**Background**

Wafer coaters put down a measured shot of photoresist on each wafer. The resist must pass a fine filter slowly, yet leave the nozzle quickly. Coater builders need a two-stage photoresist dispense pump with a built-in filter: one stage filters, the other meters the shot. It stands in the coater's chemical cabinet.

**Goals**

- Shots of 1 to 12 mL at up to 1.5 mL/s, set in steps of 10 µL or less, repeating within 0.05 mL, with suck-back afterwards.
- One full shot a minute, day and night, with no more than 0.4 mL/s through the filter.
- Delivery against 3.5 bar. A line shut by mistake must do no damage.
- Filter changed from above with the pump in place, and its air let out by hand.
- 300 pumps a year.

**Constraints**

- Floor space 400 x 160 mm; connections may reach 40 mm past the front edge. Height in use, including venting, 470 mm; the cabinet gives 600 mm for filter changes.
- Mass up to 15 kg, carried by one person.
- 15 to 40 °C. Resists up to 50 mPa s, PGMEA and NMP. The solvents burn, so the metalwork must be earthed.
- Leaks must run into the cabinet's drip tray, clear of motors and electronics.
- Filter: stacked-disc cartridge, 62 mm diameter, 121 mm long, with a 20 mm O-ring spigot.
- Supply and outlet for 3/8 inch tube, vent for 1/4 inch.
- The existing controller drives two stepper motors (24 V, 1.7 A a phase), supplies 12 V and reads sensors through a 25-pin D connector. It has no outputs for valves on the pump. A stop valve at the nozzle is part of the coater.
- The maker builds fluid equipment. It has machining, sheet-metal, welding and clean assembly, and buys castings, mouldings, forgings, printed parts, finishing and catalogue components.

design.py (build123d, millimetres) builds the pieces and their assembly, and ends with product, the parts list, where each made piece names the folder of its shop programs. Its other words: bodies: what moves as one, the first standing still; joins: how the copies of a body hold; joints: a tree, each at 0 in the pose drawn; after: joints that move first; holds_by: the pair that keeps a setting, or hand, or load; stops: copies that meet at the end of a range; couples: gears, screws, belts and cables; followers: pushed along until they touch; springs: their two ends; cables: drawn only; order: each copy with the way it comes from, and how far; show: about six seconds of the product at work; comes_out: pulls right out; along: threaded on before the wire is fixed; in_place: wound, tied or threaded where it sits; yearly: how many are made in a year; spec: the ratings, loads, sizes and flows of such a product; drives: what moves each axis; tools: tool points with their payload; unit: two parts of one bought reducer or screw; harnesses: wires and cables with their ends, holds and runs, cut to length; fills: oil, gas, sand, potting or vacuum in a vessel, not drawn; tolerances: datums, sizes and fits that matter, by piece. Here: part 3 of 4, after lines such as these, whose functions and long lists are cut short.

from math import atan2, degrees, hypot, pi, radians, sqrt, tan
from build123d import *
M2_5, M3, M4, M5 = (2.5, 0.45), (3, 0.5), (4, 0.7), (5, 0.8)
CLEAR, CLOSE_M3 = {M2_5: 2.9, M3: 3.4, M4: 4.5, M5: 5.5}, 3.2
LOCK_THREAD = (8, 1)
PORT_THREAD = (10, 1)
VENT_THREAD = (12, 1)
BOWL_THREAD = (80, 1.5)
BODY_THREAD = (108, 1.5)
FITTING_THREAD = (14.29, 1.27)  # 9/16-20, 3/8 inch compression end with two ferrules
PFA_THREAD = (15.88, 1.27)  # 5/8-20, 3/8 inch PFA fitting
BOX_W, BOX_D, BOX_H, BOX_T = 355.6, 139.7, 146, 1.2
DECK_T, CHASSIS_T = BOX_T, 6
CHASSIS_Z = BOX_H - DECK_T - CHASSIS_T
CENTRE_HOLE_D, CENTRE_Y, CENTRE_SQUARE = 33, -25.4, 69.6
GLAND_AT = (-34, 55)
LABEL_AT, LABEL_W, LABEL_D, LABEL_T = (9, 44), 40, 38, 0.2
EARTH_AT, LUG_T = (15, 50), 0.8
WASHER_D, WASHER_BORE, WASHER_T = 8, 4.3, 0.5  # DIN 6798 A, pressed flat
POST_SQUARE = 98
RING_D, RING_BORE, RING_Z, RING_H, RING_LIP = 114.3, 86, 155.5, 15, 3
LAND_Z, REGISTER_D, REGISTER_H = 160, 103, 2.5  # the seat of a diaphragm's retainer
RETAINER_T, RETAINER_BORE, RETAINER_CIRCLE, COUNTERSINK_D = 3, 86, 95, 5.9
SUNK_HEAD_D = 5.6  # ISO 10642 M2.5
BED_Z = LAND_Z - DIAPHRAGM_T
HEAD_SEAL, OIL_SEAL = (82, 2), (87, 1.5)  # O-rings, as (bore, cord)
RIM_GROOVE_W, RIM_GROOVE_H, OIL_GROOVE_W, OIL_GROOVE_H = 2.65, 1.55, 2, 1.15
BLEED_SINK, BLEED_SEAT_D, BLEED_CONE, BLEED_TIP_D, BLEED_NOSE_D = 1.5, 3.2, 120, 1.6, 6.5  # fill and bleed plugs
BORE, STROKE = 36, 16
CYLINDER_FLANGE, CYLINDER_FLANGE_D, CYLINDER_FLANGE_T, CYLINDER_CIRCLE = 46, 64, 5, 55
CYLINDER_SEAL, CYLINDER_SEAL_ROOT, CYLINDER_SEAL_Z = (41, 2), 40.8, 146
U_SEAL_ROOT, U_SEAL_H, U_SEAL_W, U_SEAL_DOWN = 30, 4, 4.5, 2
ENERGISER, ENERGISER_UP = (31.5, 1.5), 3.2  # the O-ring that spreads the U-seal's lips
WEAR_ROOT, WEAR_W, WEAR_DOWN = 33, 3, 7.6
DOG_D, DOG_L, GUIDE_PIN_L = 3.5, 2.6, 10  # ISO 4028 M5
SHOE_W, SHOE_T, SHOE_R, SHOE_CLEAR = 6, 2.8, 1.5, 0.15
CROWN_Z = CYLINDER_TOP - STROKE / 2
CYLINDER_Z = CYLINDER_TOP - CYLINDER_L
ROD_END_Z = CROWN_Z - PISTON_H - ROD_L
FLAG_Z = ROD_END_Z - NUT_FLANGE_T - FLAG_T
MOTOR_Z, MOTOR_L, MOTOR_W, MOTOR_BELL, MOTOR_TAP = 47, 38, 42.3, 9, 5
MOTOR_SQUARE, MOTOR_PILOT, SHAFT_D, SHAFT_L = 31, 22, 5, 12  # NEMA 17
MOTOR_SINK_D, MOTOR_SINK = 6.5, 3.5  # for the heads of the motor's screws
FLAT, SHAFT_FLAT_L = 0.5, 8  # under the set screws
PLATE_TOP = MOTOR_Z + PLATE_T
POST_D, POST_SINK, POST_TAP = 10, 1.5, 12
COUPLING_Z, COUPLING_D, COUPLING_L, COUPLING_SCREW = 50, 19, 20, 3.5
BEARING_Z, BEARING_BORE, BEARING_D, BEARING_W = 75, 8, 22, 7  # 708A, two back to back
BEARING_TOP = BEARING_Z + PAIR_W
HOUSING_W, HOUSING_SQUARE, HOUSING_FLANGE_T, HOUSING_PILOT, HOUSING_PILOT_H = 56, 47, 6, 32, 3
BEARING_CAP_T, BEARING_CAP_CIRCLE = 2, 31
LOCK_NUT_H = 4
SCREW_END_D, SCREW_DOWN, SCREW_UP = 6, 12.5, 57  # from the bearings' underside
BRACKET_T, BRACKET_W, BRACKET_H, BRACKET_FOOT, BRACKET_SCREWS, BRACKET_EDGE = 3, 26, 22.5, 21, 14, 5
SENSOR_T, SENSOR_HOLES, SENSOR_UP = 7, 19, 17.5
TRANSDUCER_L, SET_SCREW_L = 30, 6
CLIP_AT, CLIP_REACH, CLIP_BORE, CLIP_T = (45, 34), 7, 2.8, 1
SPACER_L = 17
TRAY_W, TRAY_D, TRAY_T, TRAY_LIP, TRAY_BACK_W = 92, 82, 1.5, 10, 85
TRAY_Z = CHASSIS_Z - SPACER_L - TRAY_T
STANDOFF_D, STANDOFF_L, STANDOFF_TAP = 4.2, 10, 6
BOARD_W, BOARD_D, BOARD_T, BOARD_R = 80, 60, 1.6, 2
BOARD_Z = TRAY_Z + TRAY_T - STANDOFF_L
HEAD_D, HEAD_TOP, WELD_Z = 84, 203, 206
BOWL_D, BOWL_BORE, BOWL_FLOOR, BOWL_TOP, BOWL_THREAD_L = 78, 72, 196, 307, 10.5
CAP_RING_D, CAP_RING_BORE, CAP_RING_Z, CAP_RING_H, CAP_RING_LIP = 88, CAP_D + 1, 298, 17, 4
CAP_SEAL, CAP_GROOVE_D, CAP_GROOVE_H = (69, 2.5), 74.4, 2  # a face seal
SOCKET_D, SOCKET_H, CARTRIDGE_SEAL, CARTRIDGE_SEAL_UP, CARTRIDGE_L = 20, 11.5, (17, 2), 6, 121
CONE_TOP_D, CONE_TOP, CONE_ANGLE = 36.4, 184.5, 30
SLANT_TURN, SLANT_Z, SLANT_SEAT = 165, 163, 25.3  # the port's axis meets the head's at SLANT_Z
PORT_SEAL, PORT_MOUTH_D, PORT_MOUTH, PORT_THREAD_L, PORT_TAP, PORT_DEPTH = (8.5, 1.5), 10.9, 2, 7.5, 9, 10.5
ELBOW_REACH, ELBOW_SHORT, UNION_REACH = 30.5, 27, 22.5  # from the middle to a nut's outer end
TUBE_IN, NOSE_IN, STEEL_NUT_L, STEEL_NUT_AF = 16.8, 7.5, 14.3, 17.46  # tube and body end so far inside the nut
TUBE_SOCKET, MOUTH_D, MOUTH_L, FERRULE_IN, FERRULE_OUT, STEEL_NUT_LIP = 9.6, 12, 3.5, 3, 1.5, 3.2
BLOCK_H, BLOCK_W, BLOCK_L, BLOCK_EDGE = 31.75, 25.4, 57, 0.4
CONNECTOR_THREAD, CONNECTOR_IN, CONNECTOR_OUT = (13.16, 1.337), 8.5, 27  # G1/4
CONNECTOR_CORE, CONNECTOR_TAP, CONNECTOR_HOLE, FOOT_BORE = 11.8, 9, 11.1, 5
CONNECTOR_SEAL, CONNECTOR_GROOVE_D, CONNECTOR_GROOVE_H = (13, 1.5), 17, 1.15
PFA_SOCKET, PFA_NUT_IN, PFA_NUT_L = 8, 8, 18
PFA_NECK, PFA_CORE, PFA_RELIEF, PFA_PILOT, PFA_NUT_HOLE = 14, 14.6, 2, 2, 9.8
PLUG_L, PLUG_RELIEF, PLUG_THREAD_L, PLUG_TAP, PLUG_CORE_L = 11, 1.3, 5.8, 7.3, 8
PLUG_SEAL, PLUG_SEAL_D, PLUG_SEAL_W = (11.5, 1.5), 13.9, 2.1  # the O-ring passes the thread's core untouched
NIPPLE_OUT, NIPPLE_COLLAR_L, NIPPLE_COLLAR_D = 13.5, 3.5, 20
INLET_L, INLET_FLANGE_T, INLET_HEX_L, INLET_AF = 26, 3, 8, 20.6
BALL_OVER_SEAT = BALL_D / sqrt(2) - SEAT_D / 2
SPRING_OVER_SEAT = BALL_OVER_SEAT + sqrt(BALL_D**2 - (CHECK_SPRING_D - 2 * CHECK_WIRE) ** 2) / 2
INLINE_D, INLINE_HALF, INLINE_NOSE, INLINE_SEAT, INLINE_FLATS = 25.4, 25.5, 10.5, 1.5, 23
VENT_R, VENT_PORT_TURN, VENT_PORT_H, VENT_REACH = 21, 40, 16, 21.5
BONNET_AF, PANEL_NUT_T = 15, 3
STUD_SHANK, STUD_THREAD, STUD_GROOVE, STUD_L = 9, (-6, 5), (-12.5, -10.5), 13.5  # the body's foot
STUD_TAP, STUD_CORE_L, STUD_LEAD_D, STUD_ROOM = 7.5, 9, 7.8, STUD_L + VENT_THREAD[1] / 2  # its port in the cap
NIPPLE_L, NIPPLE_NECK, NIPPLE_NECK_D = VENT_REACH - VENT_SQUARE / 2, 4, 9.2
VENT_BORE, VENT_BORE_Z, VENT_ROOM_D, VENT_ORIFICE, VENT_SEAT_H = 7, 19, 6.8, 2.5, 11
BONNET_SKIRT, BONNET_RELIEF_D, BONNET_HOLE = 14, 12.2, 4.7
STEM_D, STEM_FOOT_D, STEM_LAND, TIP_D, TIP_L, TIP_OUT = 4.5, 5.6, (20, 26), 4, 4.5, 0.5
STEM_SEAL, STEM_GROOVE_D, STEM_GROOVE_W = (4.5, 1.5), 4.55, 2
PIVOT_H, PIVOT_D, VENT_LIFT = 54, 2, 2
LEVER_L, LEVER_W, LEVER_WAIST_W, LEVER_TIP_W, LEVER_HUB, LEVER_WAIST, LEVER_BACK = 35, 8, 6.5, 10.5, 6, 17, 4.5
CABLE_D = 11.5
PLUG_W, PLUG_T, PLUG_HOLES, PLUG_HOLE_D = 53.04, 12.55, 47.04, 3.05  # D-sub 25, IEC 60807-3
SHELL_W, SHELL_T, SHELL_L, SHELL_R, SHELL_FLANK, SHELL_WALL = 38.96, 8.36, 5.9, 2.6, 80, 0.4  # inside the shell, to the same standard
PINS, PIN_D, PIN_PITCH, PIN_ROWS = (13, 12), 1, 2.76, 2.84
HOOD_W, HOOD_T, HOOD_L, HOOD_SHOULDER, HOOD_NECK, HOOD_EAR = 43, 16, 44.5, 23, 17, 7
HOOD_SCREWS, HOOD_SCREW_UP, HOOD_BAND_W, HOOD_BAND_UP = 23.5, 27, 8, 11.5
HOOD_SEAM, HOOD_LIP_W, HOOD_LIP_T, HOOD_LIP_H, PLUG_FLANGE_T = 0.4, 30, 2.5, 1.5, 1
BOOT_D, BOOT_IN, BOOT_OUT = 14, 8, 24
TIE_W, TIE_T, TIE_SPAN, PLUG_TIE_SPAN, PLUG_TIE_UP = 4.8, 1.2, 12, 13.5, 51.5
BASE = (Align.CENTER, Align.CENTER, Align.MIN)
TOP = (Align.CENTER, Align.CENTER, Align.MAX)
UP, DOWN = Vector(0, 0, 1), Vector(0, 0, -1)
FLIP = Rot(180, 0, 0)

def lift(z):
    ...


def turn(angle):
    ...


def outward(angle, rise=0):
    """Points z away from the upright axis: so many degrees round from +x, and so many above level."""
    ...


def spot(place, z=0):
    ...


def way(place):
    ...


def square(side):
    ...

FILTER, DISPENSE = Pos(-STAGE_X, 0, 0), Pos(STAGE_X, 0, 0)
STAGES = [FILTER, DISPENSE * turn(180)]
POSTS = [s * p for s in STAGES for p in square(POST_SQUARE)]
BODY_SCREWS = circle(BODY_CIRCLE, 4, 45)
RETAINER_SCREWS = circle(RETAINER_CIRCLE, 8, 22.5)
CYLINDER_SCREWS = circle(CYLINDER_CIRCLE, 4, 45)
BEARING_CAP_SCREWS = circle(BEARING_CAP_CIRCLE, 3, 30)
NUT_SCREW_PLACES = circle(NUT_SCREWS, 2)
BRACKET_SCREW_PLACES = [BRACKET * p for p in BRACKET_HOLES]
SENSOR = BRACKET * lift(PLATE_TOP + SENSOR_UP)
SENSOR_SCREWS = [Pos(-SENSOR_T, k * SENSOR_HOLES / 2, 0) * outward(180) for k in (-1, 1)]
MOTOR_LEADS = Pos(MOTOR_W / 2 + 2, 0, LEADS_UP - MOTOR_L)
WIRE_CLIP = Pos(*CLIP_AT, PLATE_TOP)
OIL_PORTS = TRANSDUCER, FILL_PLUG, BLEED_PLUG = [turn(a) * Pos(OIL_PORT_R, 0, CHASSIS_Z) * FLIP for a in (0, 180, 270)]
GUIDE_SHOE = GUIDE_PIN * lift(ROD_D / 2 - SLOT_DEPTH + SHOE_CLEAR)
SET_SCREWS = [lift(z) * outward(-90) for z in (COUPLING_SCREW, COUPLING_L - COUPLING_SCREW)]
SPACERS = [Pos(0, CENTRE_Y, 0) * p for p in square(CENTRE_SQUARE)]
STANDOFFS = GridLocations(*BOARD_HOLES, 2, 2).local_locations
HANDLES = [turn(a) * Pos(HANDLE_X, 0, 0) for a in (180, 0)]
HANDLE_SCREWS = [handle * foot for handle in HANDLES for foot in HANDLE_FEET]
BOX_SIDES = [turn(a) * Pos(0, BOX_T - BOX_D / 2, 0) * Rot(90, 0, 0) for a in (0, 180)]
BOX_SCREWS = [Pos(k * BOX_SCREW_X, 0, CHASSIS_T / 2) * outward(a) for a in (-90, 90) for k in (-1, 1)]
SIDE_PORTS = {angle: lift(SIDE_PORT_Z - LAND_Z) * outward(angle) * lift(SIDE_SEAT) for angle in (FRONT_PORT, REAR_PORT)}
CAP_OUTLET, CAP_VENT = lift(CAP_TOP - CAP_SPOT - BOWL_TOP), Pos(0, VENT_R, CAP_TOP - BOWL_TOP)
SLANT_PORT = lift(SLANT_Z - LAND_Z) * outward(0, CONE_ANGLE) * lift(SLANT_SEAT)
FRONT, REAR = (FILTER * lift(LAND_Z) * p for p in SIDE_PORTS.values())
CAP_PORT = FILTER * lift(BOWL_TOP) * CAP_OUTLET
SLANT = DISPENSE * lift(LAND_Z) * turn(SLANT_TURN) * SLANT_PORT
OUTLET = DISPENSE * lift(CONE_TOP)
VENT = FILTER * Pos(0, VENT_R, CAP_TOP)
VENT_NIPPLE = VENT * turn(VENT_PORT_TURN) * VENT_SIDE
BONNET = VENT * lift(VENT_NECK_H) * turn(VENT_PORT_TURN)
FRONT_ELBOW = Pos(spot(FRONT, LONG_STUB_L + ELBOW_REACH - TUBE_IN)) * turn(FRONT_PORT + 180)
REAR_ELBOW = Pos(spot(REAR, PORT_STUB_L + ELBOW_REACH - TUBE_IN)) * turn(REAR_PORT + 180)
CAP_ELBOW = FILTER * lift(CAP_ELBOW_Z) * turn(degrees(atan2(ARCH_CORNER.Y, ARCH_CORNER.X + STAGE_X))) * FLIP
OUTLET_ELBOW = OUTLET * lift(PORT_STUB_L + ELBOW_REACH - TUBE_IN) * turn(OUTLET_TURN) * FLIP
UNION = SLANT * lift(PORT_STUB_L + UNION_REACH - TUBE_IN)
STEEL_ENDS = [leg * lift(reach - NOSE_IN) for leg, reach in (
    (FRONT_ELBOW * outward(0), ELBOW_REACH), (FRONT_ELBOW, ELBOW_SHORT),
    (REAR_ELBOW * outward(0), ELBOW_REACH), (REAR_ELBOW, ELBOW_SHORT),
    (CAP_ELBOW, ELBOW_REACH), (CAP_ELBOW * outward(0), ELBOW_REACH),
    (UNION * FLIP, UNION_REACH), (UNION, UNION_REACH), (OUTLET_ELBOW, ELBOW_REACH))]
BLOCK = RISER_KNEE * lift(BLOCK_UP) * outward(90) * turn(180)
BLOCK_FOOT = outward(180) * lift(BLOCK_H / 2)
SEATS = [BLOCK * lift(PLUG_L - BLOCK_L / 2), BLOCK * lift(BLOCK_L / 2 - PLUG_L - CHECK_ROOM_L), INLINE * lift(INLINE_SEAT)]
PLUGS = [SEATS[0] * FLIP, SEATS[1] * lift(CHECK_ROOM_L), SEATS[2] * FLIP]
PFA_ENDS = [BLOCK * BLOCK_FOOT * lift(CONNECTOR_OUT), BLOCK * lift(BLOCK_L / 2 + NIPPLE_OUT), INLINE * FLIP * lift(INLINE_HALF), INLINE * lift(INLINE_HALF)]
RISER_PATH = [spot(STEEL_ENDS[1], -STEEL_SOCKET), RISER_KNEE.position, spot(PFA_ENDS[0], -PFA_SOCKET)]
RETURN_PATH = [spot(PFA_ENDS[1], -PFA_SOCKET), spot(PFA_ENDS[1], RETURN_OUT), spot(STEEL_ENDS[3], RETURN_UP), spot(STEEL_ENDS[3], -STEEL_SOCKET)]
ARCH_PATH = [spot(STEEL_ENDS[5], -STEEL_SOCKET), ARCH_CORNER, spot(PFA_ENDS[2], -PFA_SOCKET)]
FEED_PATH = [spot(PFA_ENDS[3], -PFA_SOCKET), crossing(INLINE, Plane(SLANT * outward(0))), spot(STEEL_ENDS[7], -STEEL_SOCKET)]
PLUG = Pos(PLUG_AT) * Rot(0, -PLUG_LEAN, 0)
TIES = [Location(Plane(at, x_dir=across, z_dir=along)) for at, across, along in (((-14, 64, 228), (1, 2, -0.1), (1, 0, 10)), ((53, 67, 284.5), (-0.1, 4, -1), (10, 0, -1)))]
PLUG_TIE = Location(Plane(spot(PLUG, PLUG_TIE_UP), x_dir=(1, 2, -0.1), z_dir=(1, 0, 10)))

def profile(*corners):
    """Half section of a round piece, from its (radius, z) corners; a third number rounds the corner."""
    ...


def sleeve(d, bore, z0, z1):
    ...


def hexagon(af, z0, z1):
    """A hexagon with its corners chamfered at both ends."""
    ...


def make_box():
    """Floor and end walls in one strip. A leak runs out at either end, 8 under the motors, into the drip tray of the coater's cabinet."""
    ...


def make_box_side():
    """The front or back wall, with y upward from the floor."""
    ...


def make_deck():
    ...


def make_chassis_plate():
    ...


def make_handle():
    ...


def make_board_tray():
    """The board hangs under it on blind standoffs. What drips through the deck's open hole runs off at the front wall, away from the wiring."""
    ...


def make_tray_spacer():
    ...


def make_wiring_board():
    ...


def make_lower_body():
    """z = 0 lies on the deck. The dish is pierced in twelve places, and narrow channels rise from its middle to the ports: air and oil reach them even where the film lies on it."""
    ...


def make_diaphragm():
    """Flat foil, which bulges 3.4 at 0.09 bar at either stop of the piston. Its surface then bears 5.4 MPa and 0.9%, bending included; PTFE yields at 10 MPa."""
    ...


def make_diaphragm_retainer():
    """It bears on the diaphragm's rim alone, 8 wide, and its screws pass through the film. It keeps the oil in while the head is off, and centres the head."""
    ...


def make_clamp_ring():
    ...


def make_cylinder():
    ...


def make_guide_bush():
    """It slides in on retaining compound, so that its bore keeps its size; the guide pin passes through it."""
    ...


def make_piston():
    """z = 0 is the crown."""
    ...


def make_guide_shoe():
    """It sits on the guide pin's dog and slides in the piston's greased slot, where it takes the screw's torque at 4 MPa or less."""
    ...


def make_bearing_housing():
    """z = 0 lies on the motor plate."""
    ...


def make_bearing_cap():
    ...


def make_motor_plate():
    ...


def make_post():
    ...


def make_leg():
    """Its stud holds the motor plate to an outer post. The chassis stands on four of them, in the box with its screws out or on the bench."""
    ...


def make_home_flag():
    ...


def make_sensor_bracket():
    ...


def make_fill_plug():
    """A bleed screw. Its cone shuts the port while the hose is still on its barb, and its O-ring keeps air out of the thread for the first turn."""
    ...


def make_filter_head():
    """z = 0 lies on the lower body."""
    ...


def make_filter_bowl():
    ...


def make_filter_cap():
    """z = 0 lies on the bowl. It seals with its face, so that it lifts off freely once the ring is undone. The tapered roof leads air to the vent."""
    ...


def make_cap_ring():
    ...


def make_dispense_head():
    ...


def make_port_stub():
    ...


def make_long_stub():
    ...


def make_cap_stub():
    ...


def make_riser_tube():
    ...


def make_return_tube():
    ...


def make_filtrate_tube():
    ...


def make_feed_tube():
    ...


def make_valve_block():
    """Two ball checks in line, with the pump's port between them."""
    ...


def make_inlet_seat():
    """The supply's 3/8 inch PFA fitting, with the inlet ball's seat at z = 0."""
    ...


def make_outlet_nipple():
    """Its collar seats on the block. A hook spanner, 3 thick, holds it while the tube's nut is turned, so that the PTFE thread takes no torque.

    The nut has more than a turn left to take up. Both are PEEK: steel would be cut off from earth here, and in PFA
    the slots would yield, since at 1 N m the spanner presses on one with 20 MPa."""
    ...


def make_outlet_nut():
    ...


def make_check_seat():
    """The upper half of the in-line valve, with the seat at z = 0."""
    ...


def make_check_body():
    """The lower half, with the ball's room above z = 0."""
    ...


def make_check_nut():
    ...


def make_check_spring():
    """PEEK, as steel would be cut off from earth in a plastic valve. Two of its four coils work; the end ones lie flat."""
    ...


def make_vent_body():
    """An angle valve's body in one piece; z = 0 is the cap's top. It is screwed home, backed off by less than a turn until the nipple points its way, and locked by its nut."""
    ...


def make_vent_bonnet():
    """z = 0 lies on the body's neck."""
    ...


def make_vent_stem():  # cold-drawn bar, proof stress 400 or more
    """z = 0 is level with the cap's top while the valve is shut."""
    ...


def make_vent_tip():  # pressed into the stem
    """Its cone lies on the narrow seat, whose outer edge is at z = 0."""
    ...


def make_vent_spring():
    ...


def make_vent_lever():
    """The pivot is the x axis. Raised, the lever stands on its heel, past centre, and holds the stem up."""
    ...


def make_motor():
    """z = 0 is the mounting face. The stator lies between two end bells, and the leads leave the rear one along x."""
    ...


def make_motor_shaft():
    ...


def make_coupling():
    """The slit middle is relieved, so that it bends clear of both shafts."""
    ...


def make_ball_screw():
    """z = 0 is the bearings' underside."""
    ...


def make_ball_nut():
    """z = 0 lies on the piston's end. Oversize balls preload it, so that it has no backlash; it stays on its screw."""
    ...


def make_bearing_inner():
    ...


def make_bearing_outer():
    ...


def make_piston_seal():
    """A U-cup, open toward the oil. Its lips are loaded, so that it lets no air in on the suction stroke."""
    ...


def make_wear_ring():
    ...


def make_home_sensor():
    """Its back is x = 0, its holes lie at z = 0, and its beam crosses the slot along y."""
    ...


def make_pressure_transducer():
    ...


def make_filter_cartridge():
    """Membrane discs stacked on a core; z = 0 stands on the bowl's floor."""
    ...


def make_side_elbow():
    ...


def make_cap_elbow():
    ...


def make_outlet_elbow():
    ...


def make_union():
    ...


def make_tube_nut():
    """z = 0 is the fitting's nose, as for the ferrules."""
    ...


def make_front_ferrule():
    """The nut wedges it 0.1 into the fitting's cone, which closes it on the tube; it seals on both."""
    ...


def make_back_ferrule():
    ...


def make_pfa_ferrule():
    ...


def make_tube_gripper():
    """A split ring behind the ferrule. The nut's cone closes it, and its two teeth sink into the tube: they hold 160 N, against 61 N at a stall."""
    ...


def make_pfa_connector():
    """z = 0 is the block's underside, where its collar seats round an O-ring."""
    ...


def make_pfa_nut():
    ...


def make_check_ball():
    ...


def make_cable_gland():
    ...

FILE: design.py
def make_plug():
    """A 25-pin D plug in a die-cast hood of two halves; z = 0 is the flange, and the pins point down."""
    w, t, neck = HOOD_W / 2, HOOD_T / 2, HOOD_NECK / 2
    flanks = [Plane.XZ.offset(t), Plane((0, t, 0), x_dir=(-1, 0, 0), z_dir=(0, 1, 0))]
    screws = [(k * HOOD_SCREWS / 2, HOOD_SCREW_UP) for k in (-1, 1)]
    with BuildPart() as part:
        with BuildSketch(Plane.XZ) as outline:
            Polygon(*[(k * x, z) for k in (1, -1) for x, z in [(w, 0), (w, HOOD_SHOULDER), (neck, HOOD_SHOULDER + w - neck), (neck, HOOD_L)][::k]], align=None)
            fillet(outline.vertices().group_by(Axis.Y)[2], 16)
            fillet(outline.vertices().group_by(Axis.Y)[1], 10)
        extrude(amount=t, both=True)
        fillet([e for f in part.faces().filter_by(Plane.XZ) for e in f.edges() if 1 < e.center().Z < HOOD_L - 1], 3)
        with BuildSketch(*flanks), Locations((0, HOOD_BAND_UP)):  # a sunk band for the fingers
            Rectangle(HOOD_W, HOOD_BAND_W)
        extrude(amount=-0.4, mode=Mode.SUBTRACT)
        with BuildSketch():
            RectangleRounded(PLUG_W, PLUG_T, 1)
        extrude(amount=HOOD_EAR)
        with BuildSketch(Plane.XZ):  # the seam between the halves
            Rectangle(2 * PLUG_W, 2 * HOOD_L, align=(Align.CENTER, Align.MIN))
            offset(outline.sketch, -HOOD_SEAM, mode=Mode.SUBTRACT)
            Rectangle(PLUG_W - 2 * HOOD_SEAM, 2 * (HOOD_EAR - HOOD_SEAM), mode=Mode.SUBTRACT)
            Rectangle(2 * PLUG_W, 2 * PLUG_FLANGE_T, mode=Mode.SUBTRACT)
        extrude(amount=HOOD_SEAM / 2, both=True, mode=Mode.SUBTRACT)
        with GridLocations(0, HOOD_T - HOOD_LIP_T, 1, 2):  # each half's lip holds the flange
            Box(HOOD_LIP_W, HOOD_LIP_T, HOOD_LIP_H, align=TOP)
        with GridLocations(PLUG_HOLES, 0, 2, 1):
            Cylinder(PLUG_HOLE_D / 2, HOOD_EAR, align=BASE, mode=Mode.SUBTRACT)
        with BuildSketch() as shell:
            Trapezoid(SHELL_W + 2 * SHELL_R * (1 / tan(radians(SHELL_FLANK / 2)) - 1), SHELL_T, SHELL_FLANK)
            mouth = fillet(shell.vertices(), SHELL_R)
            offset(amount=SHELL_WALL)
            add(mouth, mode=Mode.SUBTRACT)
        extrude(amount=-SHELL_L)
        for count, side in zip(PINS, (-1, 1)):
            with Locations((0, side * PIN_ROWS / 2, 0)), GridLocations(PIN_PITCH, 0, count, 1):
                Cylinder(PIN_D / 2, SHELL_L - 1, align=TOP)
        for across, depth, mode in ((5.6, 2, Mode.SUBTRACT), (4.8, 2, Mode.ADD)):  # sunk nuts and screws hold the halves
            with BuildSketch(*flanks), Locations(*screws):
                RegularPolygon(across / 2, 6, major_radius=False)
            extrude(amount=-depth, mode=mode)
        with BuildSketch(*flanks), Locations(*screws):
            Circle(1.4)
        extrude(amount=0.8)
        with Locations(lift(HOOD_L)):
            Hole(BOOT_D / 2, BOOT_IN)
    return part.part


def make_plug_boot():
    """The hood's neck, at z = 0, clamps it on the cable."""
    return sleeve(BOOT_D, CABLE_D, -BOOT_IN, BOOT_OUT)


def tie_head():
    """A cable tie's head and its cut tail, along y."""
    with BuildPart() as part:
        Box(8, 6, 7.6, align=(Align.CENTER, Align.MIN, Align.CENTER))
        fillet(part.edges(), 0.8)
        Box(TIE_T, 8, TIE_W, align=(Align.CENTER, Align.MIN, Align.CENTER))
    return part.part

def make_cable_tie():
    """Round two strands that lie side by side along x."""
    with BuildPart() as part:
        with BuildSketch():
            SlotCenterToCenter(TIE_SPAN, CABLE_D + 2 * TIE_T)
            with GridLocations(TIE_SPAN, 0, 2, 1):
                Circle(CABLE_D / 2, mode=Mode.SUBTRACT)
            Rectangle(TIE_SPAN, CABLE_D / 3, mode=Mode.SUBTRACT)
        extrude(amount=TIE_W / 2, both=True)
        with Locations((-CABLE_D / 2, CABLE_D / 2 + 0.5, 0)):
            add(tie_head())
    return part.part


def make_plug_tie():
    """Round the plug's boot, which crosses it at the origin, and a strand toward -x."""
    r = BOOT_D / 2 + 2
    with BuildPart() as part:
        with BuildSketch():
            Circle(r)
            Polygon((0, -r), (0, r), (-PLUG_TIE_SPAN, CABLE_D / 2 + TIE_T), (-PLUG_TIE_SPAN, -CABLE_D / 2 - TIE_T), align=None)
            with Locations((-PLUG_TIE_SPAN, 0)):
                Circle(CABLE_D / 2 + TIE_T)
                Circle(CABLE_D / 2, mode=Mode.SUBTRACT)
            Rectangle(PLUG_TIE_SPAN, CABLE_D / 3, align=(Align.MAX, Align.CENTER), mode=Mode.SUBTRACT)
        extrude(amount=TIE_W / 2, both=True)
        with Locations(Pos(r - 1, 0, 0) * turn(-90)):
            add(tie_head())
        with Locations(PLUG_TIE.inverse() * PLUG * lift(HOOD_L)):
            Cylinder(BOOT_D / 2, BOOT_OUT, align=BASE, mode=Mode.SUBTRACT)
    return part.part


def make_wire_clip():
    """A P-clip, with its screw at the origin."""
    eye = Pos(0, -CLIP_REACH, CLIP_BORE / 2 + CLIP_T) * outward(0)
    with BuildPart() as part:
        with Locations((0, -CLIP_REACH, 0)):
            Box(7, CLIP_REACH + 3.5, 2 * CLIP_T, align=(Align.CENTER, Align.MIN, Align.MIN))
        Hole(CLEAR[M3] / 2)
        with Locations(eye):
            Cylinder(CLIP_BORE / 2 + CLIP_T, 7)
            Hole(CLIP_BORE / 2)
    return part.part


def make_standoff():
    """z = 0 is its closed end."""
    with BuildPart() as part:
        Cylinder(STANDOFF_D / 2, STANDOFF_L, align=BASE)
        with Locations(lift(STANDOFF_L)):
            Hole(M3[0] / 2, STANDOFF_TAP)
    return part.part


def make_rating_label():
    with BuildPart() as part:
        with BuildSketch():
            RectangleRounded(LABEL_W, LABEL_D, 2)
        extrude(amount=LABEL_T)
    return part.part


def o_ring(bore, cord):
    with BuildPart() as part:
        Torus((bore + cord) / 2, cord / 2)
    return part.part


def hex_nut(d, af, h):
    with BuildPart() as part:
        add(hexagon(af, 0, h))
        Hole(d / 2)
    return part.part


def screw(d, length, head, top, key):
    """A socket screw; head: its corners up from the bearing face."""
    with BuildPart() as part:
        revolve(profile((0, -length), (0.38 * d, -length), (d / 2, 0.12 * d - length), (d / 2, 0), *head, (0, top)), Axis.Z)
        with BuildSketch(Plane.XY.offset(top)):
            RegularPolygon(key / 2, 6, major_radius=False)
        extrude(amount=-0.65 * key, mode=Mode.SUBTRACT)
    return part.part


def cap_screw(d, length):
    r = (1.5 * d + 1) / 2
    return screw(d, length, [(r, 0), (r, 0.9 * d), (r - 0.08 * d, d)], d, {3: 2.5, 4: 3, 5: 4}[d])


def button_screw(d, length):
    r, top, key = 0.95 * d, 0.55 * d, (d + 1) / 2
    with BuildPart() as part:
        with BuildSketch(Plane.XZ):
            with BuildLine():
                rest = Polyline((0.42 * d, top), (0, top), (0, -length), (0.38 * d, -length), (d / 2, 0.12 * d - length), (d / 2, 0), (r, 0), (r, 0.08 * d))
                RadiusArc(rest @ 0, rest @ 1, 0.8 * d)
            make_face()
        revolve(axis=Axis.Z)
        with BuildSketch(Plane.XY.offset(top)):
            RegularPolygon(key / 2, 6, major_radius=False)
        extrude(amount=-0.5 * key, mode=Mode.SUBTRACT)
    return part.part


def make_retainer_screw():
    """Countersunk; z = 0 is the top of its head."""
    d, length, head = M2_5[0], 8, (SUNK_HEAD_D - M2_5[0]) / 2
    with BuildPart() as part:
        with Locations(lift(-head)):
            add(screw(d, length - head, [(SUNK_HEAD_D / 2, head)], head, 1.5))
    return part.part


def make_set_screw():
    return screw(M4[0], SET_SCREW_L, [], 0, 2)


def make_guide_pin():
    """A set screw whose dog point carries the guide shoe. It is run in until the shoe lies on the slot's floor, and backed off a quarter of a turn."""
    with BuildPart() as part:
        add(screw(M5[0], GUIDE_PIN_L - DOG_L, [], 0, 2.5))
        with Locations(lift(-GUIDE_PIN_L)):
            Cylinder(DOG_D / 2 - 0.02, DOG_L, align=BASE)
    return part.part


def make_lever_pin():
    with BuildPart() as part:
        Cylinder(PIVOT_D / 2, LEVER_W, align=BASE)
        chamfer(part.edges().filter_by(GeomType.CIRCLE), 0.2)
        with Locations(lift(LEVER_W / 2)):  # the grooves swell its middle third
            Cylinder(PIVOT_D / 2 + 0.03, LEVER_W / 3)
    return part.part


def copies(piece, places):
    return [place * piece for place in places]


def staged(piece, z=0, places=(Pos(),)):
    """Copies in both stages."""
    return [stage * lift(z) * place * piece for stage in STAGES for place in places]


if __name__ == "__main__":
    assembly = Compound(children=[
        Pos() * make_box(),  # Box-1
        *copies(make_box_side(), BOX_SIDES),  # Box side
        lift(CHASSIS_Z) * make_chassis_plate(),  # Chassis plate-1
        lift(BOX_H - DECK_T) * make_deck(),  # Deck-1
        *copies(button_screw(4, 8), [lift(CHASSIS_Z) * p * lift(BOX_D / 2) for p in BOX_SCREWS]),  # Box screw
        *copies(make_handle(), [lift(BOX_H - DECK_T) * p for p in HANDLES]),  # Handle
        *copies(cap_screw(5, 16), [lift(CHASSIS_Z) * p * FLIP for p in HANDLE_SCREWS]),  # Handle screw
        Pos(*LABEL_AT, BOX_H) * make_rating_label(),  # Rating label-1

        *staged(make_lower_body(), BOX_H),  # Lower body
        *staged(cap_screw(4, 12), CHASSIS_Z, [p * FLIP for p in BODY_SCREWS]),  # Body screw
        *staged(make_pressure_transducer(), 0, [TRANSDUCER * turn(30)]),  # Pressure transducer
        *staged(make_fill_plug(), 0, [FILL_PLUG]),  # Fill plug
        *staged(make_fill_plug(), 0, [BLEED_PLUG]),  # Bleed plug
        *staged(o_ring(*PORT_SEAL), PORT_MOUTH / 2, [TRANSDUCER, lift(BLEED_SINK) * FILL_PLUG, lift(BLEED_SINK) * BLEED_PLUG]),  # Oil port O-ring
        *staged(make_cylinder(), CYLINDER_Z),  # Cylinder
        *staged(o_ring(*CYLINDER_SEAL), CYLINDER_SEAL_Z),  # Cylinder O-ring
        *staged(cap_screw(4, 12), CHASSIS_Z - CYLINDER_FLANGE_T, [p * FLIP for p in CYLINDER_SCREWS]),  # Cylinder screw
        *staged(make_guide_bush(), CYLINDER_Z),  # Guide bush
        *staged(make_guide_shoe(), CYLINDER_Z, [GUIDE_SHOE]),  # Guide shoe
        *staged(make_guide_pin(), CYLINDER_Z, [GUIDE_SHOE * lift(SHOE_T + GUIDE_PIN_L - DOG_L)]),  # Guide pin
        *staged(make_piston(), CROWN_Z),  # Piston
        *staged(make_piston_seal(), CROWN_Z - U_SEAL_DOWN - U_SEAL_W),  # Piston seal
        *staged(o_ring(*ENERGISER), CROWN_Z - U_SEAL_DOWN - U_SEAL_W + ENERGISER_UP),  # Seal energiser
        *staged(make_wear_ring(), CROWN_Z - WEAR_DOWN - WEAR_W),  # Wear ring
        *staged(make_ball_nut(), ROD_END_Z),  # Ball nut
        *staged(make_home_flag(), FLAG_Z),  # Home flag
        *staged(button_screw(3, 10), FLAG_Z, [p * FLIP for p in NUT_SCREW_PLACES]),  # Flag screw
        *staged(make_ball_screw(), BEARING_Z),  # Ball screw
        *staged(make_bearing_inner(), BEARING_Z, [Pos(), lift(BEARING_W)]),  # Bearing inner
        *staged(make_bearing_outer(), BEARING_Z, [Pos(), lift(BEARING_W)]),  # Bearing outer
        *staged(hex_nut(LOCK_THREAD[0], 13, LOCK_NUT_H), BEARING_Z - LOCK_NUT_H),  # Lock nut
        *staged(make_bearing_housing(), PLATE_TOP),  # Bearing housing
        *staged(make_bearing_cap(), BEARING_TOP),  # Bearing cap
        *staged(button_screw(3, 8), BEARING_TOP + BEARING_CAP_T, BEARING_CAP_SCREWS),  # Bearing cap screw
        *staged(make_coupling(), COUPLING_Z),  # Coupling
        *staged(make_set_screw(), COUPLING_Z, [p * lift(d / 2 - FLAT + SET_SCREW_L) for p, d in zip(SET_SCREWS, (SHAFT_D, SCREW_END_D))]),  # Set screw
        *staged(make_motor(), MOTOR_Z),  # Motor
        *staged(make_motor_shaft(), MOTOR_Z),  # Motor shaft
        *staged(cap_screw(3, 8), PLATE_TOP - MOTOR_SINK, square(MOTOR_SQUARE)),  # Motor screw
        *staged(cap_screw(4, 16), MOTOR_Z, [p * FLIP for p in square(HOUSING_SQUARE)]),  # Housing screw
        *staged(make_motor_plate(), MOTOR_Z),  # Motor plate
        *copies(make_post(), [lift(PLATE_TOP - POST_SINK) * p for p in POSTS]),  # Post
        *staged(make_leg(), MOTOR_Z, square(POST_SQUARE)[:2]),  # Leg
        *staged(cap_screw(5, 16), MOTOR_Z, [p * FLIP for p in square(POST_SQUARE)[2:]]),  # Plate screw
        *copies(button_screw(5, 16), [lift(BOX_H) * p for p in POSTS + SPACERS]),  # Deck screw
        *staged(make_sensor_bracket(), -SENSOR_UP, [SENSOR]),  # Sensor bracket
        *staged(button_screw(3, 8), PLATE_TOP + BRACKET_T, BRACKET_SCREW_PLACES),  # Bracket screw
        *staged(make_home_sensor(), 0, [SENSOR]),  # Home sensor
        *staged(button_screw(3, 10), 0, [SENSOR * p for p in SENSOR_SCREWS]),  # Sensor screw
        *staged(make_wire_clip(), 0, [WIRE_CLIP]),  # Wire clip
        *staged(button_screw(3, 8), 2 * CLIP_T, [WIRE_CLIP]),  # Clip screw

        *staged(o_ring(*OIL_SEAL), BED_Z - OIL_GROOVE_H / 2),  # Oil O-ring
        *staged(make_diaphragm(), BED_Z),  # Diaphragm
        *staged(make_diaphragm_retainer(), LAND_Z),  # Diaphragm retainer
        *staged(make_retainer_screw(), LAND_Z + RETAINER_T - (COUNTERSINK_D - SUNK_HEAD_D) / 2, RETAINER_SCREWS),  # Retainer screw
        *staged(o_ring(*HEAD_SEAL), LAND_Z + RIM_GROOVE_H / 2),  # Head O-ring
        *staged(make_clamp_ring(), RING_Z),  # Clamp ring
        FILTER * lift(LAND_Z) * make_filter_head(),  # Filter head-1
        FILTER * lift(WELD_Z) * make_filter_bowl(),  # Filter bowl-1
        FILTER * lift(BOWL_FLOOR) * make_filter_cartridge(),  # Filter cartridge-1
        FILTER * lift(BOWL_TOP + CARTRIDGE_SEAL_UP) * o_ring(*CARTRIDGE_SEAL),  # Cartridge O-ring-1
        FILTER * lift(BOWL_TOP) * make_filter_cap(),  # Filter cap-1
        FILTER * lift(BOWL_TOP - CAP_GROOVE_H / 2) * o_ring(*CAP_SEAL),  # Cap O-ring-1
        FILTER * lift(CAP_RING_Z) * make_cap_ring(),  # Cap ring-1
        DISPENSE * lift(LAND_Z) * turn(SLANT_TURN) * make_dispense_head(),  # Dispense head-1
        FRONT * make_long_stub(),  # Long stub-1
        CAP_PORT * make_cap_stub(),  # Cap stub-1
        *copies(make_port_stub(), [REAR, SLANT, OUTLET]),  # Port stub
        *copies(o_ring(*PORT_SEAL), [p * lift(-PORT_MOUTH / 2) for p in (FRONT, REAR, CAP_PORT, SLANT, OUTLET)]),  # Port O-ring

        *copies(make_side_elbow(), [FRONT_ELBOW, REAR_ELBOW]),  # Side elbow
        CAP_ELBOW * make_cap_elbow(),  # Cap elbow-1
        OUTLET_ELBOW * make_outlet_elbow(),  # Outlet elbow-1
        UNION * make_union(),  # Union-1
        *copies(make_tube_nut(), STEEL_ENDS),  # Tube nut
        *copies(make_front_ferrule(), STEEL_ENDS),  # Front ferrule
        *copies(make_back_ferrule(), STEEL_ENDS),  # Back ferrule
        Pos(RISER_PATH[0]) * make_riser_tube(),  # Riser tube-1
        Pos(RETURN_PATH[0]) * make_return_tube(),  # Return tube-1
        Pos(ARCH_PATH[0]) * make_filtrate_tube(),  # Filtrate tube-1
        Pos(FEED_PATH[0]) * make_feed_tube(),  # Feed tube-1
        BLOCK * make_valve_block(),  # Valve block-1
        PLUGS[0] * make_inlet_seat(),  # Inlet seat-1
        PLUGS[1] * make_outlet_nipple(),  # Outlet nipple-1
        BLOCK * BLOCK_FOOT * make_pfa_connector(),  # PFA connector-1
        BLOCK * BLOCK_FOOT * lift(CONNECTOR_GROOVE_H / 2) * o_ring(*CONNECTOR_SEAL),  # Connector O-ring-1
        *copies(o_ring(*PLUG_SEAL), [p * lift(PLUG_SEAL_W / 2) for p in PLUGS]),  # Valve O-ring
        PFA_ENDS[0] * make_pfa_nut(),  # PFA nut-1
        PFA_ENDS[1] * turn(30) * make_outlet_nut(),  # Outlet nut-1
        *copies(make_check_nut(), PFA_ENDS[2:]),  # Check nut
        *copies(make_pfa_ferrule(), PFA_ENDS),  # PFA ferrule
        *copies(make_tube_gripper(), PFA_ENDS),  # Tube gripper
        PLUGS[2] * make_check_seat(),  # Check seat-1
        SEATS[2] * make_check_body(),  # Check body-1
        *copies(make_check_ball(), [seat * lift(BALL_OVER_SEAT) for seat in SEATS]),  # Check ball
        *copies(make_check_spring(), [seat * lift(SPRING_OVER_SEAT) for seat in SEATS]),  # Check spring

        VENT * turn(VENT_PORT_TURN) * make_vent_body(),  # Vent body-1
        VENT * lift(sum(STUD_GROOVE) / 2) * o_ring(*STEM_SEAL),  # Vent O-ring-1
        VENT * hex_nut(VENT_THREAD[0], BONNET_AF, PANEL_NUT_T),  # Vent lock nut-1
        BONNET * lift(-BONNET_SKIRT - PANEL_NUT_T) * hex_nut(VENT_THREAD[0], BONNET_AF, PANEL_NUT_T),  # Panel nut-1
        BONNET * make_vent_bonnet(),  # Vent bonnet-1
        VENT * make_vent_stem(),  # Vent stem-1
        VENT * lift(VENT_SEAT_H) * make_vent_tip(),  # Vent tip-1
        VENT * lift(sum(STEM_LAND) / 2) * o_ring(*STEM_SEAL),  # Stem O-ring-1
        VENT * lift(STEM_LAND[1]) * make_vent_spring(),  # Vent spring-1
        VENT * lift(PIVOT_H) * make_vent_lever(),  # Vent lever-1
        VENT * lift(PIVOT_H) * outward(0) * lift(-LEVER_W / 2) * make_lever_pin(),  # Lever pin-1

        *copies(make_tray_spacer(), [lift(CHASSIS_Z - SPACER_L) * p for p in SPACERS]),  # Tray spacer
        Pos(0, CENTRE_Y, TRAY_Z) * make_board_tray(),  # Board tray-1
        *copies(button_screw(5, 8), [lift(TRAY_Z) * p * FLIP for p in SPACERS]),  # Tray screw
        *copies(make_standoff(), [Pos(0, CENTRE_Y, TRAY_Z + TRAY_T) * p * FLIP for p in STANDOFFS]),  # Standoff
        Pos(0, CENTRE_Y, BOARD_Z) * FLIP * make_wiring_board(),  # Wiring board-1
        *copies(button_screw(3, 6), [Pos(0, CENTRE_Y, BOARD_Z - BOARD_T) * p * FLIP for p in STANDOFFS]),  # Board screw
        Pos(*EARTH_AT, CHASSIS_Z - LUG_T) * FLIP * sleeve(WASHER_D, WASHER_BORE, 0, WASHER_T),  # Earth washer-1
        Pos(*EARTH_AT, CHASSIS_Z - LUG_T - WASHER_T) * FLIP * button_screw(4, 6),  # Earth screw-1
        Pos(*GLAND_AT, BOX_H) * make_cable_gland(),  # Cable gland-1
        PLUG * make_plug(),  # Plug-1
        PLUG * lift(HOOD_L) * make_plug_boot(),  # Plug boot-1
        PLUG_TIE * make_plug_tie(),  # Plug tie-1
        *copies(make_cable_tie(), TIES),  # Cable tie
    ])


def made(name, material, finish, *threads, **more):
    return {name: {"folder": name.lower().replace(" ", "_"), "material": material, "finish": finish, **({"threads": list(threads)} if threads else {}), **more}}


def bought(names, kind, *threads, **more):
    return {name: {"bought": kind, **({"threads": list(threads)} if threads else {}), **more} for name in names.split(", ")}


def male(thread, z0, z1, place=Pos()):
    return {"male": True, "d": thread[0], "pitch": thread[1], "from": spot(place, z0), "to": spot(place, z1)}


def female(thread, z0, z1, place=Pos()):
    return {**male(thread, z0, z1, place), "male": False}


def seal(name, size, rubber):
    return bought(name, "ORING {}x{}".format(*size), material=f"rubber {rubber}", finish="black rubber")


def many(name, count, lot=1):
    """The names of the first, second, ... lot of so many copies."""
    return [f"{name}-{(lot - 1) * count + k + 1}" for k in range(count)]


def put(names, side=UP, travel=30):
    return {"put": [names] if isinstance(names, str) else names, "from": side, "travel": travel}


def stretch(*names):
    # Seals are stretched over a shoulder and spring into their grooves; only the wear ring is split
    return {"put": list(names), "in_place": "opened"}


def group(name, first, *steps):
    return {"group": name, "steps": [{"put": [first]}, *steps]}


def fitting(name, body, *ends):
    """A steel fitting, with its ferrules and nuts finger tight."""
    return group(name, body, *[put(f"{part}-{k}", way(STEEL_ENDS[k - 1])) for k in ends for part in ("Front ferrule", "Back ferrule", "Tube nut")])


def sealed(name, ring, side, travel=15):
    """An O-ring goes onto its male part first, over a sleeve that covers the thread; then both are screwed in."""
    return [group(f"sealed {name}", name, stretch(ring)), put(f"@sealed {name}", side, travel)]


def oil_unit(n):
    """A stage's hydraulics are built and filled on the bench, and go through the deck as one; they are exchanged likewise.

    To fill: with the piston held at mid-stroke, a flat vacuum plate takes the head's place, and hoses go on both plugs through 8 mm ring spanners.
    Plate and bleed plug are pumped down together, to 1 mbar, so that the film bears no load and no air is left. Degassed oil is let in at the fill plug
    until it runs clear at the bleed plug, which is shut first; the oil then lays the film flat on the plate, and the fill plug is shut. Only then do the hoses come off.
    In service the charge is renewed in the same way, in place, with the box off."""
    front, rings = way(STAGES[n - 1] * outward(-90)), many("Oil port O-ring", 3, n)
    return group(
        f"oil unit {n}", f"Lower body-{n}", *sealed(f"Pressure transducer-{n}", rings[0], DOWN),
        group(f"piston {n}", f"Piston-{n}", stretch(f"Piston seal-{n}", f"Seal energiser-{n}"), stretch(f"Wear ring-{n}")),
        group(f"cylinder {n}", f"Cylinder-{n}", put(f"Guide bush-{n}", DOWN), put(f"@piston {n}", UP, 50),
              put(f"Guide shoe-{n}", DOWN), put(f"Guide pin-{n}", front), stretch(f"Cylinder O-ring-{n}")),
        put(f"@cylinder {n}", DOWN, 50), put(many("Cylinder screw", 4, n), DOWN),
        put(f"Oil O-ring-{n}"), put(f"Diaphragm-{n}"), put(f"Diaphragm retainer-{n}"), put(many("Retainer screw", len(RETAINER_SCREWS), n)),
        *sealed(f"Bleed plug-{n}", rings[2], DOWN), *sealed(f"Fill plug-{n}", rings[1], DOWN))


def drive_steps(n):
    """The lock nut is tightened with the piston at mid-stroke, by a socket against a 10 mm spanner on the screw's collar, so that the balls bear nothing.

    It and every screw of a drive are set with thread lock. The posts are tightened with the piston down, so that the screw centres its bearings.
    The bearing cap rests on the outer rings, clear of its housing; its screws are tightened in turn, to 0.5 N m."""
    front, inward = way(STAGES[n - 1] * outward(-90)), way(STAGES[n - 1] * outward(0))
    return [
        put([f"Ball screw-{n}", f"Ball nut-{n}"], DOWN), put(f"Home flag-{n}", DOWN, 45), put(many("Flag screw", 2, n), DOWN),
        group(f"thrust unit {n}", f"Bearing housing-{n}", *[put([f"Bearing inner-{k}", f"Bearing outer-{k}"]) for k in (2 * n - 1, 2 * n)],
              put(f"Bearing cap-{n}"), put(many("Bearing cap screw", 3, n))),
        put(f"@thrust unit {n}", DOWN, 50), put(f"Lock nut-{n}", DOWN),
        put(many("Post", 4, n), DOWN), put(many("Deck screw", 4, n), UP, 20),
        {"group": f"motor {n}", "steps": [{"put": [f"Motor-{n}", f"Motor shaft-{n}"]}, put(f"Coupling-{n}"), put(f"Set screw-{2 * n - 1}", front)]},
        group(f"motor plate {n}", f"Motor plate-{n}", put(f"@motor {n}", DOWN), put(many("Motor screw", 4, n)), put(f"Sensor bracket-{n}"), put(many("Bracket screw", 2, n)),
              put(f"Home sensor-{n}", inward), put(many("Sensor screw", 2, n), inward), put(f"Wire clip-{n}"), put(f"Clip screw-{n}")),
        put(f"@motor plate {n}", DOWN, 50), put(many("Housing screw", 4, n), DOWN, 60), put(many("Plate screw", 2, n), DOWN), put(many("Leg", 2, n), DOWN),
        put(f"Set screw-{2 * n}", front)]

def stage_leads(n, stage):
    """The leads of a stage's motor, home sensor and transducer, each to its socket on the board."""
    place = STAGES[n - 1]
    inward = way(place * outward(0))

    def harness(name, unit, start, out, socket, run, wires, **holds):
        return {"name": f"{stage} {name}".capitalize(), "after": "@earth screw", "holds": holds, "runs": [{"via": ["unit", *run, "board"], "cover": "sleeve"}],
                "ends": {"unit": {"on": f"{unit}-{n}", "by": "lead", "at": start, "out": out, "row": [0, 1, 0]}, "board": {"board": "Wiring board-1", "ref": f"J{socket + n}"}},
                "wires": [[net, f"unit.{k + 1}", f"board.{k + 1}", wire, amps] for k, (net, wire, amps) in enumerate(wires)]}

    def three_wire(signal):
        return [("+5V", "AWG26 red", 0.02), (f"{signal}{n}", "AWG26 white", 0.01), ("GND", "AWG26 black", 0.02)]

    return [
        harness("motor leads", "Motor", spot(place * MOTOR_LEADS, MOTOR_Z), inward, 2, [135],
                [(f"M{n}_{end}", f"AWG22 {colour}", PHASE_AMPS) for end, colour in zip(PHASE_ENDS, ("black", "green", "red", "blue"))]),
        harness("home leads", "Home sensor", spot(place * SENSOR * Pos(-SENSOR_T, 0, 0)), inward, 4, [51, "clip", {1: 88, 2: 64}[n]], three_wire("FLAG"),
                clip={"by": f"Wire clip-{n}", "at": spot(place * WIRE_CLIP * Pos(0, -CLIP_REACH, CLIP_BORE / 2 + CLIP_T)), "along": inward}),
        harness("pressure leads", "Pressure transducer", spot(place * TRANSDUCER, TRANSDUCER_L), DOWN, 6, [85], three_wire("CELL"))]


def tied(tie, place, heading):
    """A tie's hold on a strand of the cable, which heads so many degrees from upright toward +x."""
    return {"by": tie, "at": spot(place), "along": way(Rot(0, heading, 0))}


def strand(tie, side, heading):
    """The coil's first strand (-1) or its second (1)."""
    return tied(f"Cable tie-{tie}", TIES[tie - 1] * Pos(side * TIE_SPAN / 2, 0, 0), heading)


def held(*features, datums=()):
    return {"general": "ISO 2768-mK", **({"datums": datums} if datums else {}), "features": list(features)}


def fitted(d, z, size, ra=0.8):
    """A diameter about z. A shaft is drawn at its largest, with the fit's least play already off."""
    return {"at": [0, d / 2, z], "size": size, "ra": ra}


def faced(r, z, place=0.05, ra=0.4):
    return {"at": [0, r, z], "place": place, "ra": ra}


def gland(place, d=PORT_MOUTH_D, depth=PORT_MOUTH, ra=0.4):
    """The bore that a port's O-ring seals in, which is cut in one set-up with the thread."""
    return {"at": spot(place * Pos(0, d / 2, 0), 0.7 - depth), "size": "H8", "ra": ra}


def post_seat(place, z, within=0.02):
    """A post's end, or the floor that it stands on."""
    return {"at": spot(place * Pos(0, (POST_D + CLEAR[M5]) / 4, 0), z), "place": within, "ra": 1.6}


PHASE_ENDS, PHASE_AMPS = ("A1", "A2", "B1", "B2"), 1.7
# The control cable's cores, pair by pair: net, where it ends, amps. Each winding has a pair, and each signal a return of its own.
CORES = [*[(f"M{n}_{end}", f"motors.{4 * n - k}", PHASE_AMPS) for n in (1, 2) for k, end in enumerate(PHASE_ENDS)], *[("PE", "earth.1", 0)] * 2,
         *[(net, f"signals.{2 * k + side + 1}", 0.1) for k, line in enumerate(("+12V", "HOME1", "HOME2", "PRESS1", "PRESS2")) for side, net in enumerate((line, "GND"))]]
CORE_PINS = [pin + row for pin in (1, 2, 3, 4, 5, 8, 9, 10, 11, 12) for row in (0, PINS[0])]
CORE_COLOURS = "white red blue red yellow red brown red green-yellow grey red black white black blue black yellow black brown black".split()
STAGE_NAMES = {1: "filter", 2: "dispense"}
BALLS = {1: "inlet ball", 2: "outlet ball", 3: "transfer ball"}
BALL_SEATS = {1: "Inlet seat-1", 2: "Valve block-1", 3: "Check seat-1"}
RING_TURN = 1380  # degrees, until a clamp ring meets the fitting above it; in one more turn it leaves its thread and takes the head with it
WETTED, SHEET, ALLOY = "stainless steel 316L", "stainless steel 304", "aluminium 6061-T6"
BRIGHT, BRUSHED, BLACK, WHITE, MILKY = "polished stainless steel", "brushed stainless steel", "black anodised", "white plastic", "#e2e7ec translucent plastic"
BEIGE = "#c9b99a plastic"  # PEEK
STAINLESS = {"material": SHEET, "finish": "stainless steel"}
FORGED = {"material": "stainless steel 316", "finish": "stainless steel"}
WORKING_BAR = 4
SHORT_STROKE = 0.2  # 0.2 mL, to suck back or to vent
THRUST, RATED_THRUST, STALL_THRUST = round(WORKING_BAR / 10 * pi * BORE**2 / 4), 600, 880
STALL_BAR = round(WORKING_BAR * STALL_THRUST / THRUST, 1)  # against a shut line the motor slips here; all that is wetted bears it
NOSE_THREADS = {FITTING_THREAD: (-8, -1), PFA_THREAD: (-PFA_NUT_IN, -PFA_PILOT)}  # from a nose's end
INLET_MOUTH = PLUGS[0] * lift(PLUG_L + INLET_L)
OUTLET_MOUTH = OUTLET_ELBOW * outward(0) * lift(ELBOW_REACH - NOSE_IN)
VENT_MOUTH = VENT_NIPPLE * lift(NIPPLE_L)


def nose(thread, end, place=Pos()):
    return male(thread, *NOSE_THREADS[thread], place * lift(end))


PORT_END = male(PORT_THREAD, -PORT_THREAD_L, -PORT_MOUTH)
BLEED_END = male(PORT_THREAD, -PORT_THREAD_L, -PORT_MOUTH, lift(-BLEED_SINK))
PLUG_END = male(PFA_THREAD, PLUG_L - PLUG_THREAD_L, PLUG_L - PLUG_RELIEF)
NUT_BORE = female(PFA_THREAD, -PFA_NUT_IN, FERRULE_OUT - PFA_RELIEF)


def port_thread(place):
    return female(PORT_THREAD, -PORT_TAP, -PORT_MOUTH, place)


product = {
    "name": "Two-stage photoresist dispense pump",
    "yearly": 300,
    "pieces": {
        **made("Box", SHEET, BRUSHED),
        **made("Box side", SHEET, BRUSHED),
        **made("Deck", SHEET, BRUSHED),
        **made("Chassis plate", ALLOY, "aluminium"),  # bare, so that it earths what it carries
        **made("Handle", SHEET, BRIGHT),
        **made("Board tray", "aluminium 5052-H32", "aluminium"),
        **made("Tray spacer", ALLOY, "aluminium"),
        **made("Wiring board", "FR4", "green plastic"),
        **made("Lower body", WETTED, BRIGHT, male(BODY_THREAD, RING_Z - BOX_H, LAND_Z + REGISTER_H - BOX_H),
               port_thread(lift(-BOX_H) * TRANSDUCER), *[port_thread(lift(BLEED_SINK - BOX_H) * p) for p in (FILL_PLUG, BLEED_PLUG)]),
        **made("Fill plug", "stainless steel 303", "stainless steel", BLEED_END),
        **made("Bleed plug", "stainless steel 303", "stainless steel", BLEED_END, folder="fill_plug"),
        **made("Cylinder", SHEET, "stainless steel"),
        **made("Guide bush", "bronze CuSn12", "bronze"),
        **made("Piston", "stainless steel 303", "stainless steel"),
        **made("Guide shoe", "bronze CuSn12", "bronze"),
        **made("Bearing housing", ALLOY, "aluminium"),
        **made("Bearing cap", "stainless spring steel 301", "stainless steel"),
        **made("Motor plate", ALLOY, "aluminium"),
        **made("Post", ALLOY, "aluminium"),
        **made("Home flag", SHEET, "stainless steel"),
        **made("Sensor bracket", SHEET, "stainless steel"),
        **made("Diaphragm", "PTFE", WHITE, flexible=True),
        **made("Diaphragm retainer", WETTED, "stainless steel"),
        # After anodising, the rings are faced bare under the lip, which earths them
        **made("Clamp ring", ALLOY, BLACK, female(BODY_THREAD, 0, RING_H - RING_LIP - 2 * BODY_THREAD[1])),
        **made("Cap ring", ALLOY, BLACK, female(BOWL_THREAD, 0, CAP_RING_H - CAP_RING_LIP - 2 * BOWL_THREAD[1])),
        **made("Filter head", WETTED, BRIGHT, *map(port_thread, SIDE_PORTS.values())),
        **made("Filter bowl", WETTED, BRIGHT, male(BOWL_THREAD, -BOWL_THREAD_L, 0, lift(BOWL_TOP - WELD_Z))),
        **made("Filter cap", WETTED, BRIGHT, port_thread(CAP_OUTLET), female(VENT_THREAD, -STUD_TAP, 0, CAP_VENT)),
        **made("Dispense head", WETTED, BRIGHT, port_thread(SLANT_PORT), port_thread(lift(CONE_TOP - LAND_Z))),
        **made("Port stub", WETTED, BRIGHT, PORT_END),
        **made("Long stub", WETTED, BRIGHT, PORT_END),
        **made("Cap stub", WETTED, BRIGHT, PORT_END),
        **made("Riser tube", "PFA", MILKY, flexible=True),
        **made("Return tube", "PFA", MILKY, flexible=True),
        **made("Filtrate tube", "PFA", MILKY, flexible=True),
        **made("Feed tube", "PFA", MILKY, flexible=True),
        **made("Valve block", "PTFE", WHITE, *[female(PFA_THREAD, -PLUG_TAP, 0, p * lift(BLOCK_L / 2)) for p in (Pos(), FLIP)], female(CONNECTOR_THREAD, -CONNECTOR_TAP, 0, BLOCK_FOOT)),
        **made("Inlet seat", "PFA", MILKY, PLUG_END, nose(PFA_THREAD, PLUG_L + INLET_L)),
        **made("Outlet nipple", "PEEK", BEIGE, PLUG_END, nose(PFA_THREAD, PLUG_L + NIPPLE_OUT)),
        **made("Outlet nut", "PEEK", BEIGE, NUT_BORE),
        **made("Check seat", "PTFE", WHITE, PLUG_END, nose(PFA_THREAD, INLINE_HALF + INLINE_SEAT)),
        **made("Check body", "PTFE", WHITE, female(PFA_THREAD, -PLUG_L, PLUG_TAP - PLUG_L), nose(PFA_THREAD, INLINE_HALF - INLINE_SEAT)),
        **made("Check nut", "PFA", WHITE, NUT_BORE),
        **made("Check spring", "PEEK", BEIGE),  # wound from rod and heat-set
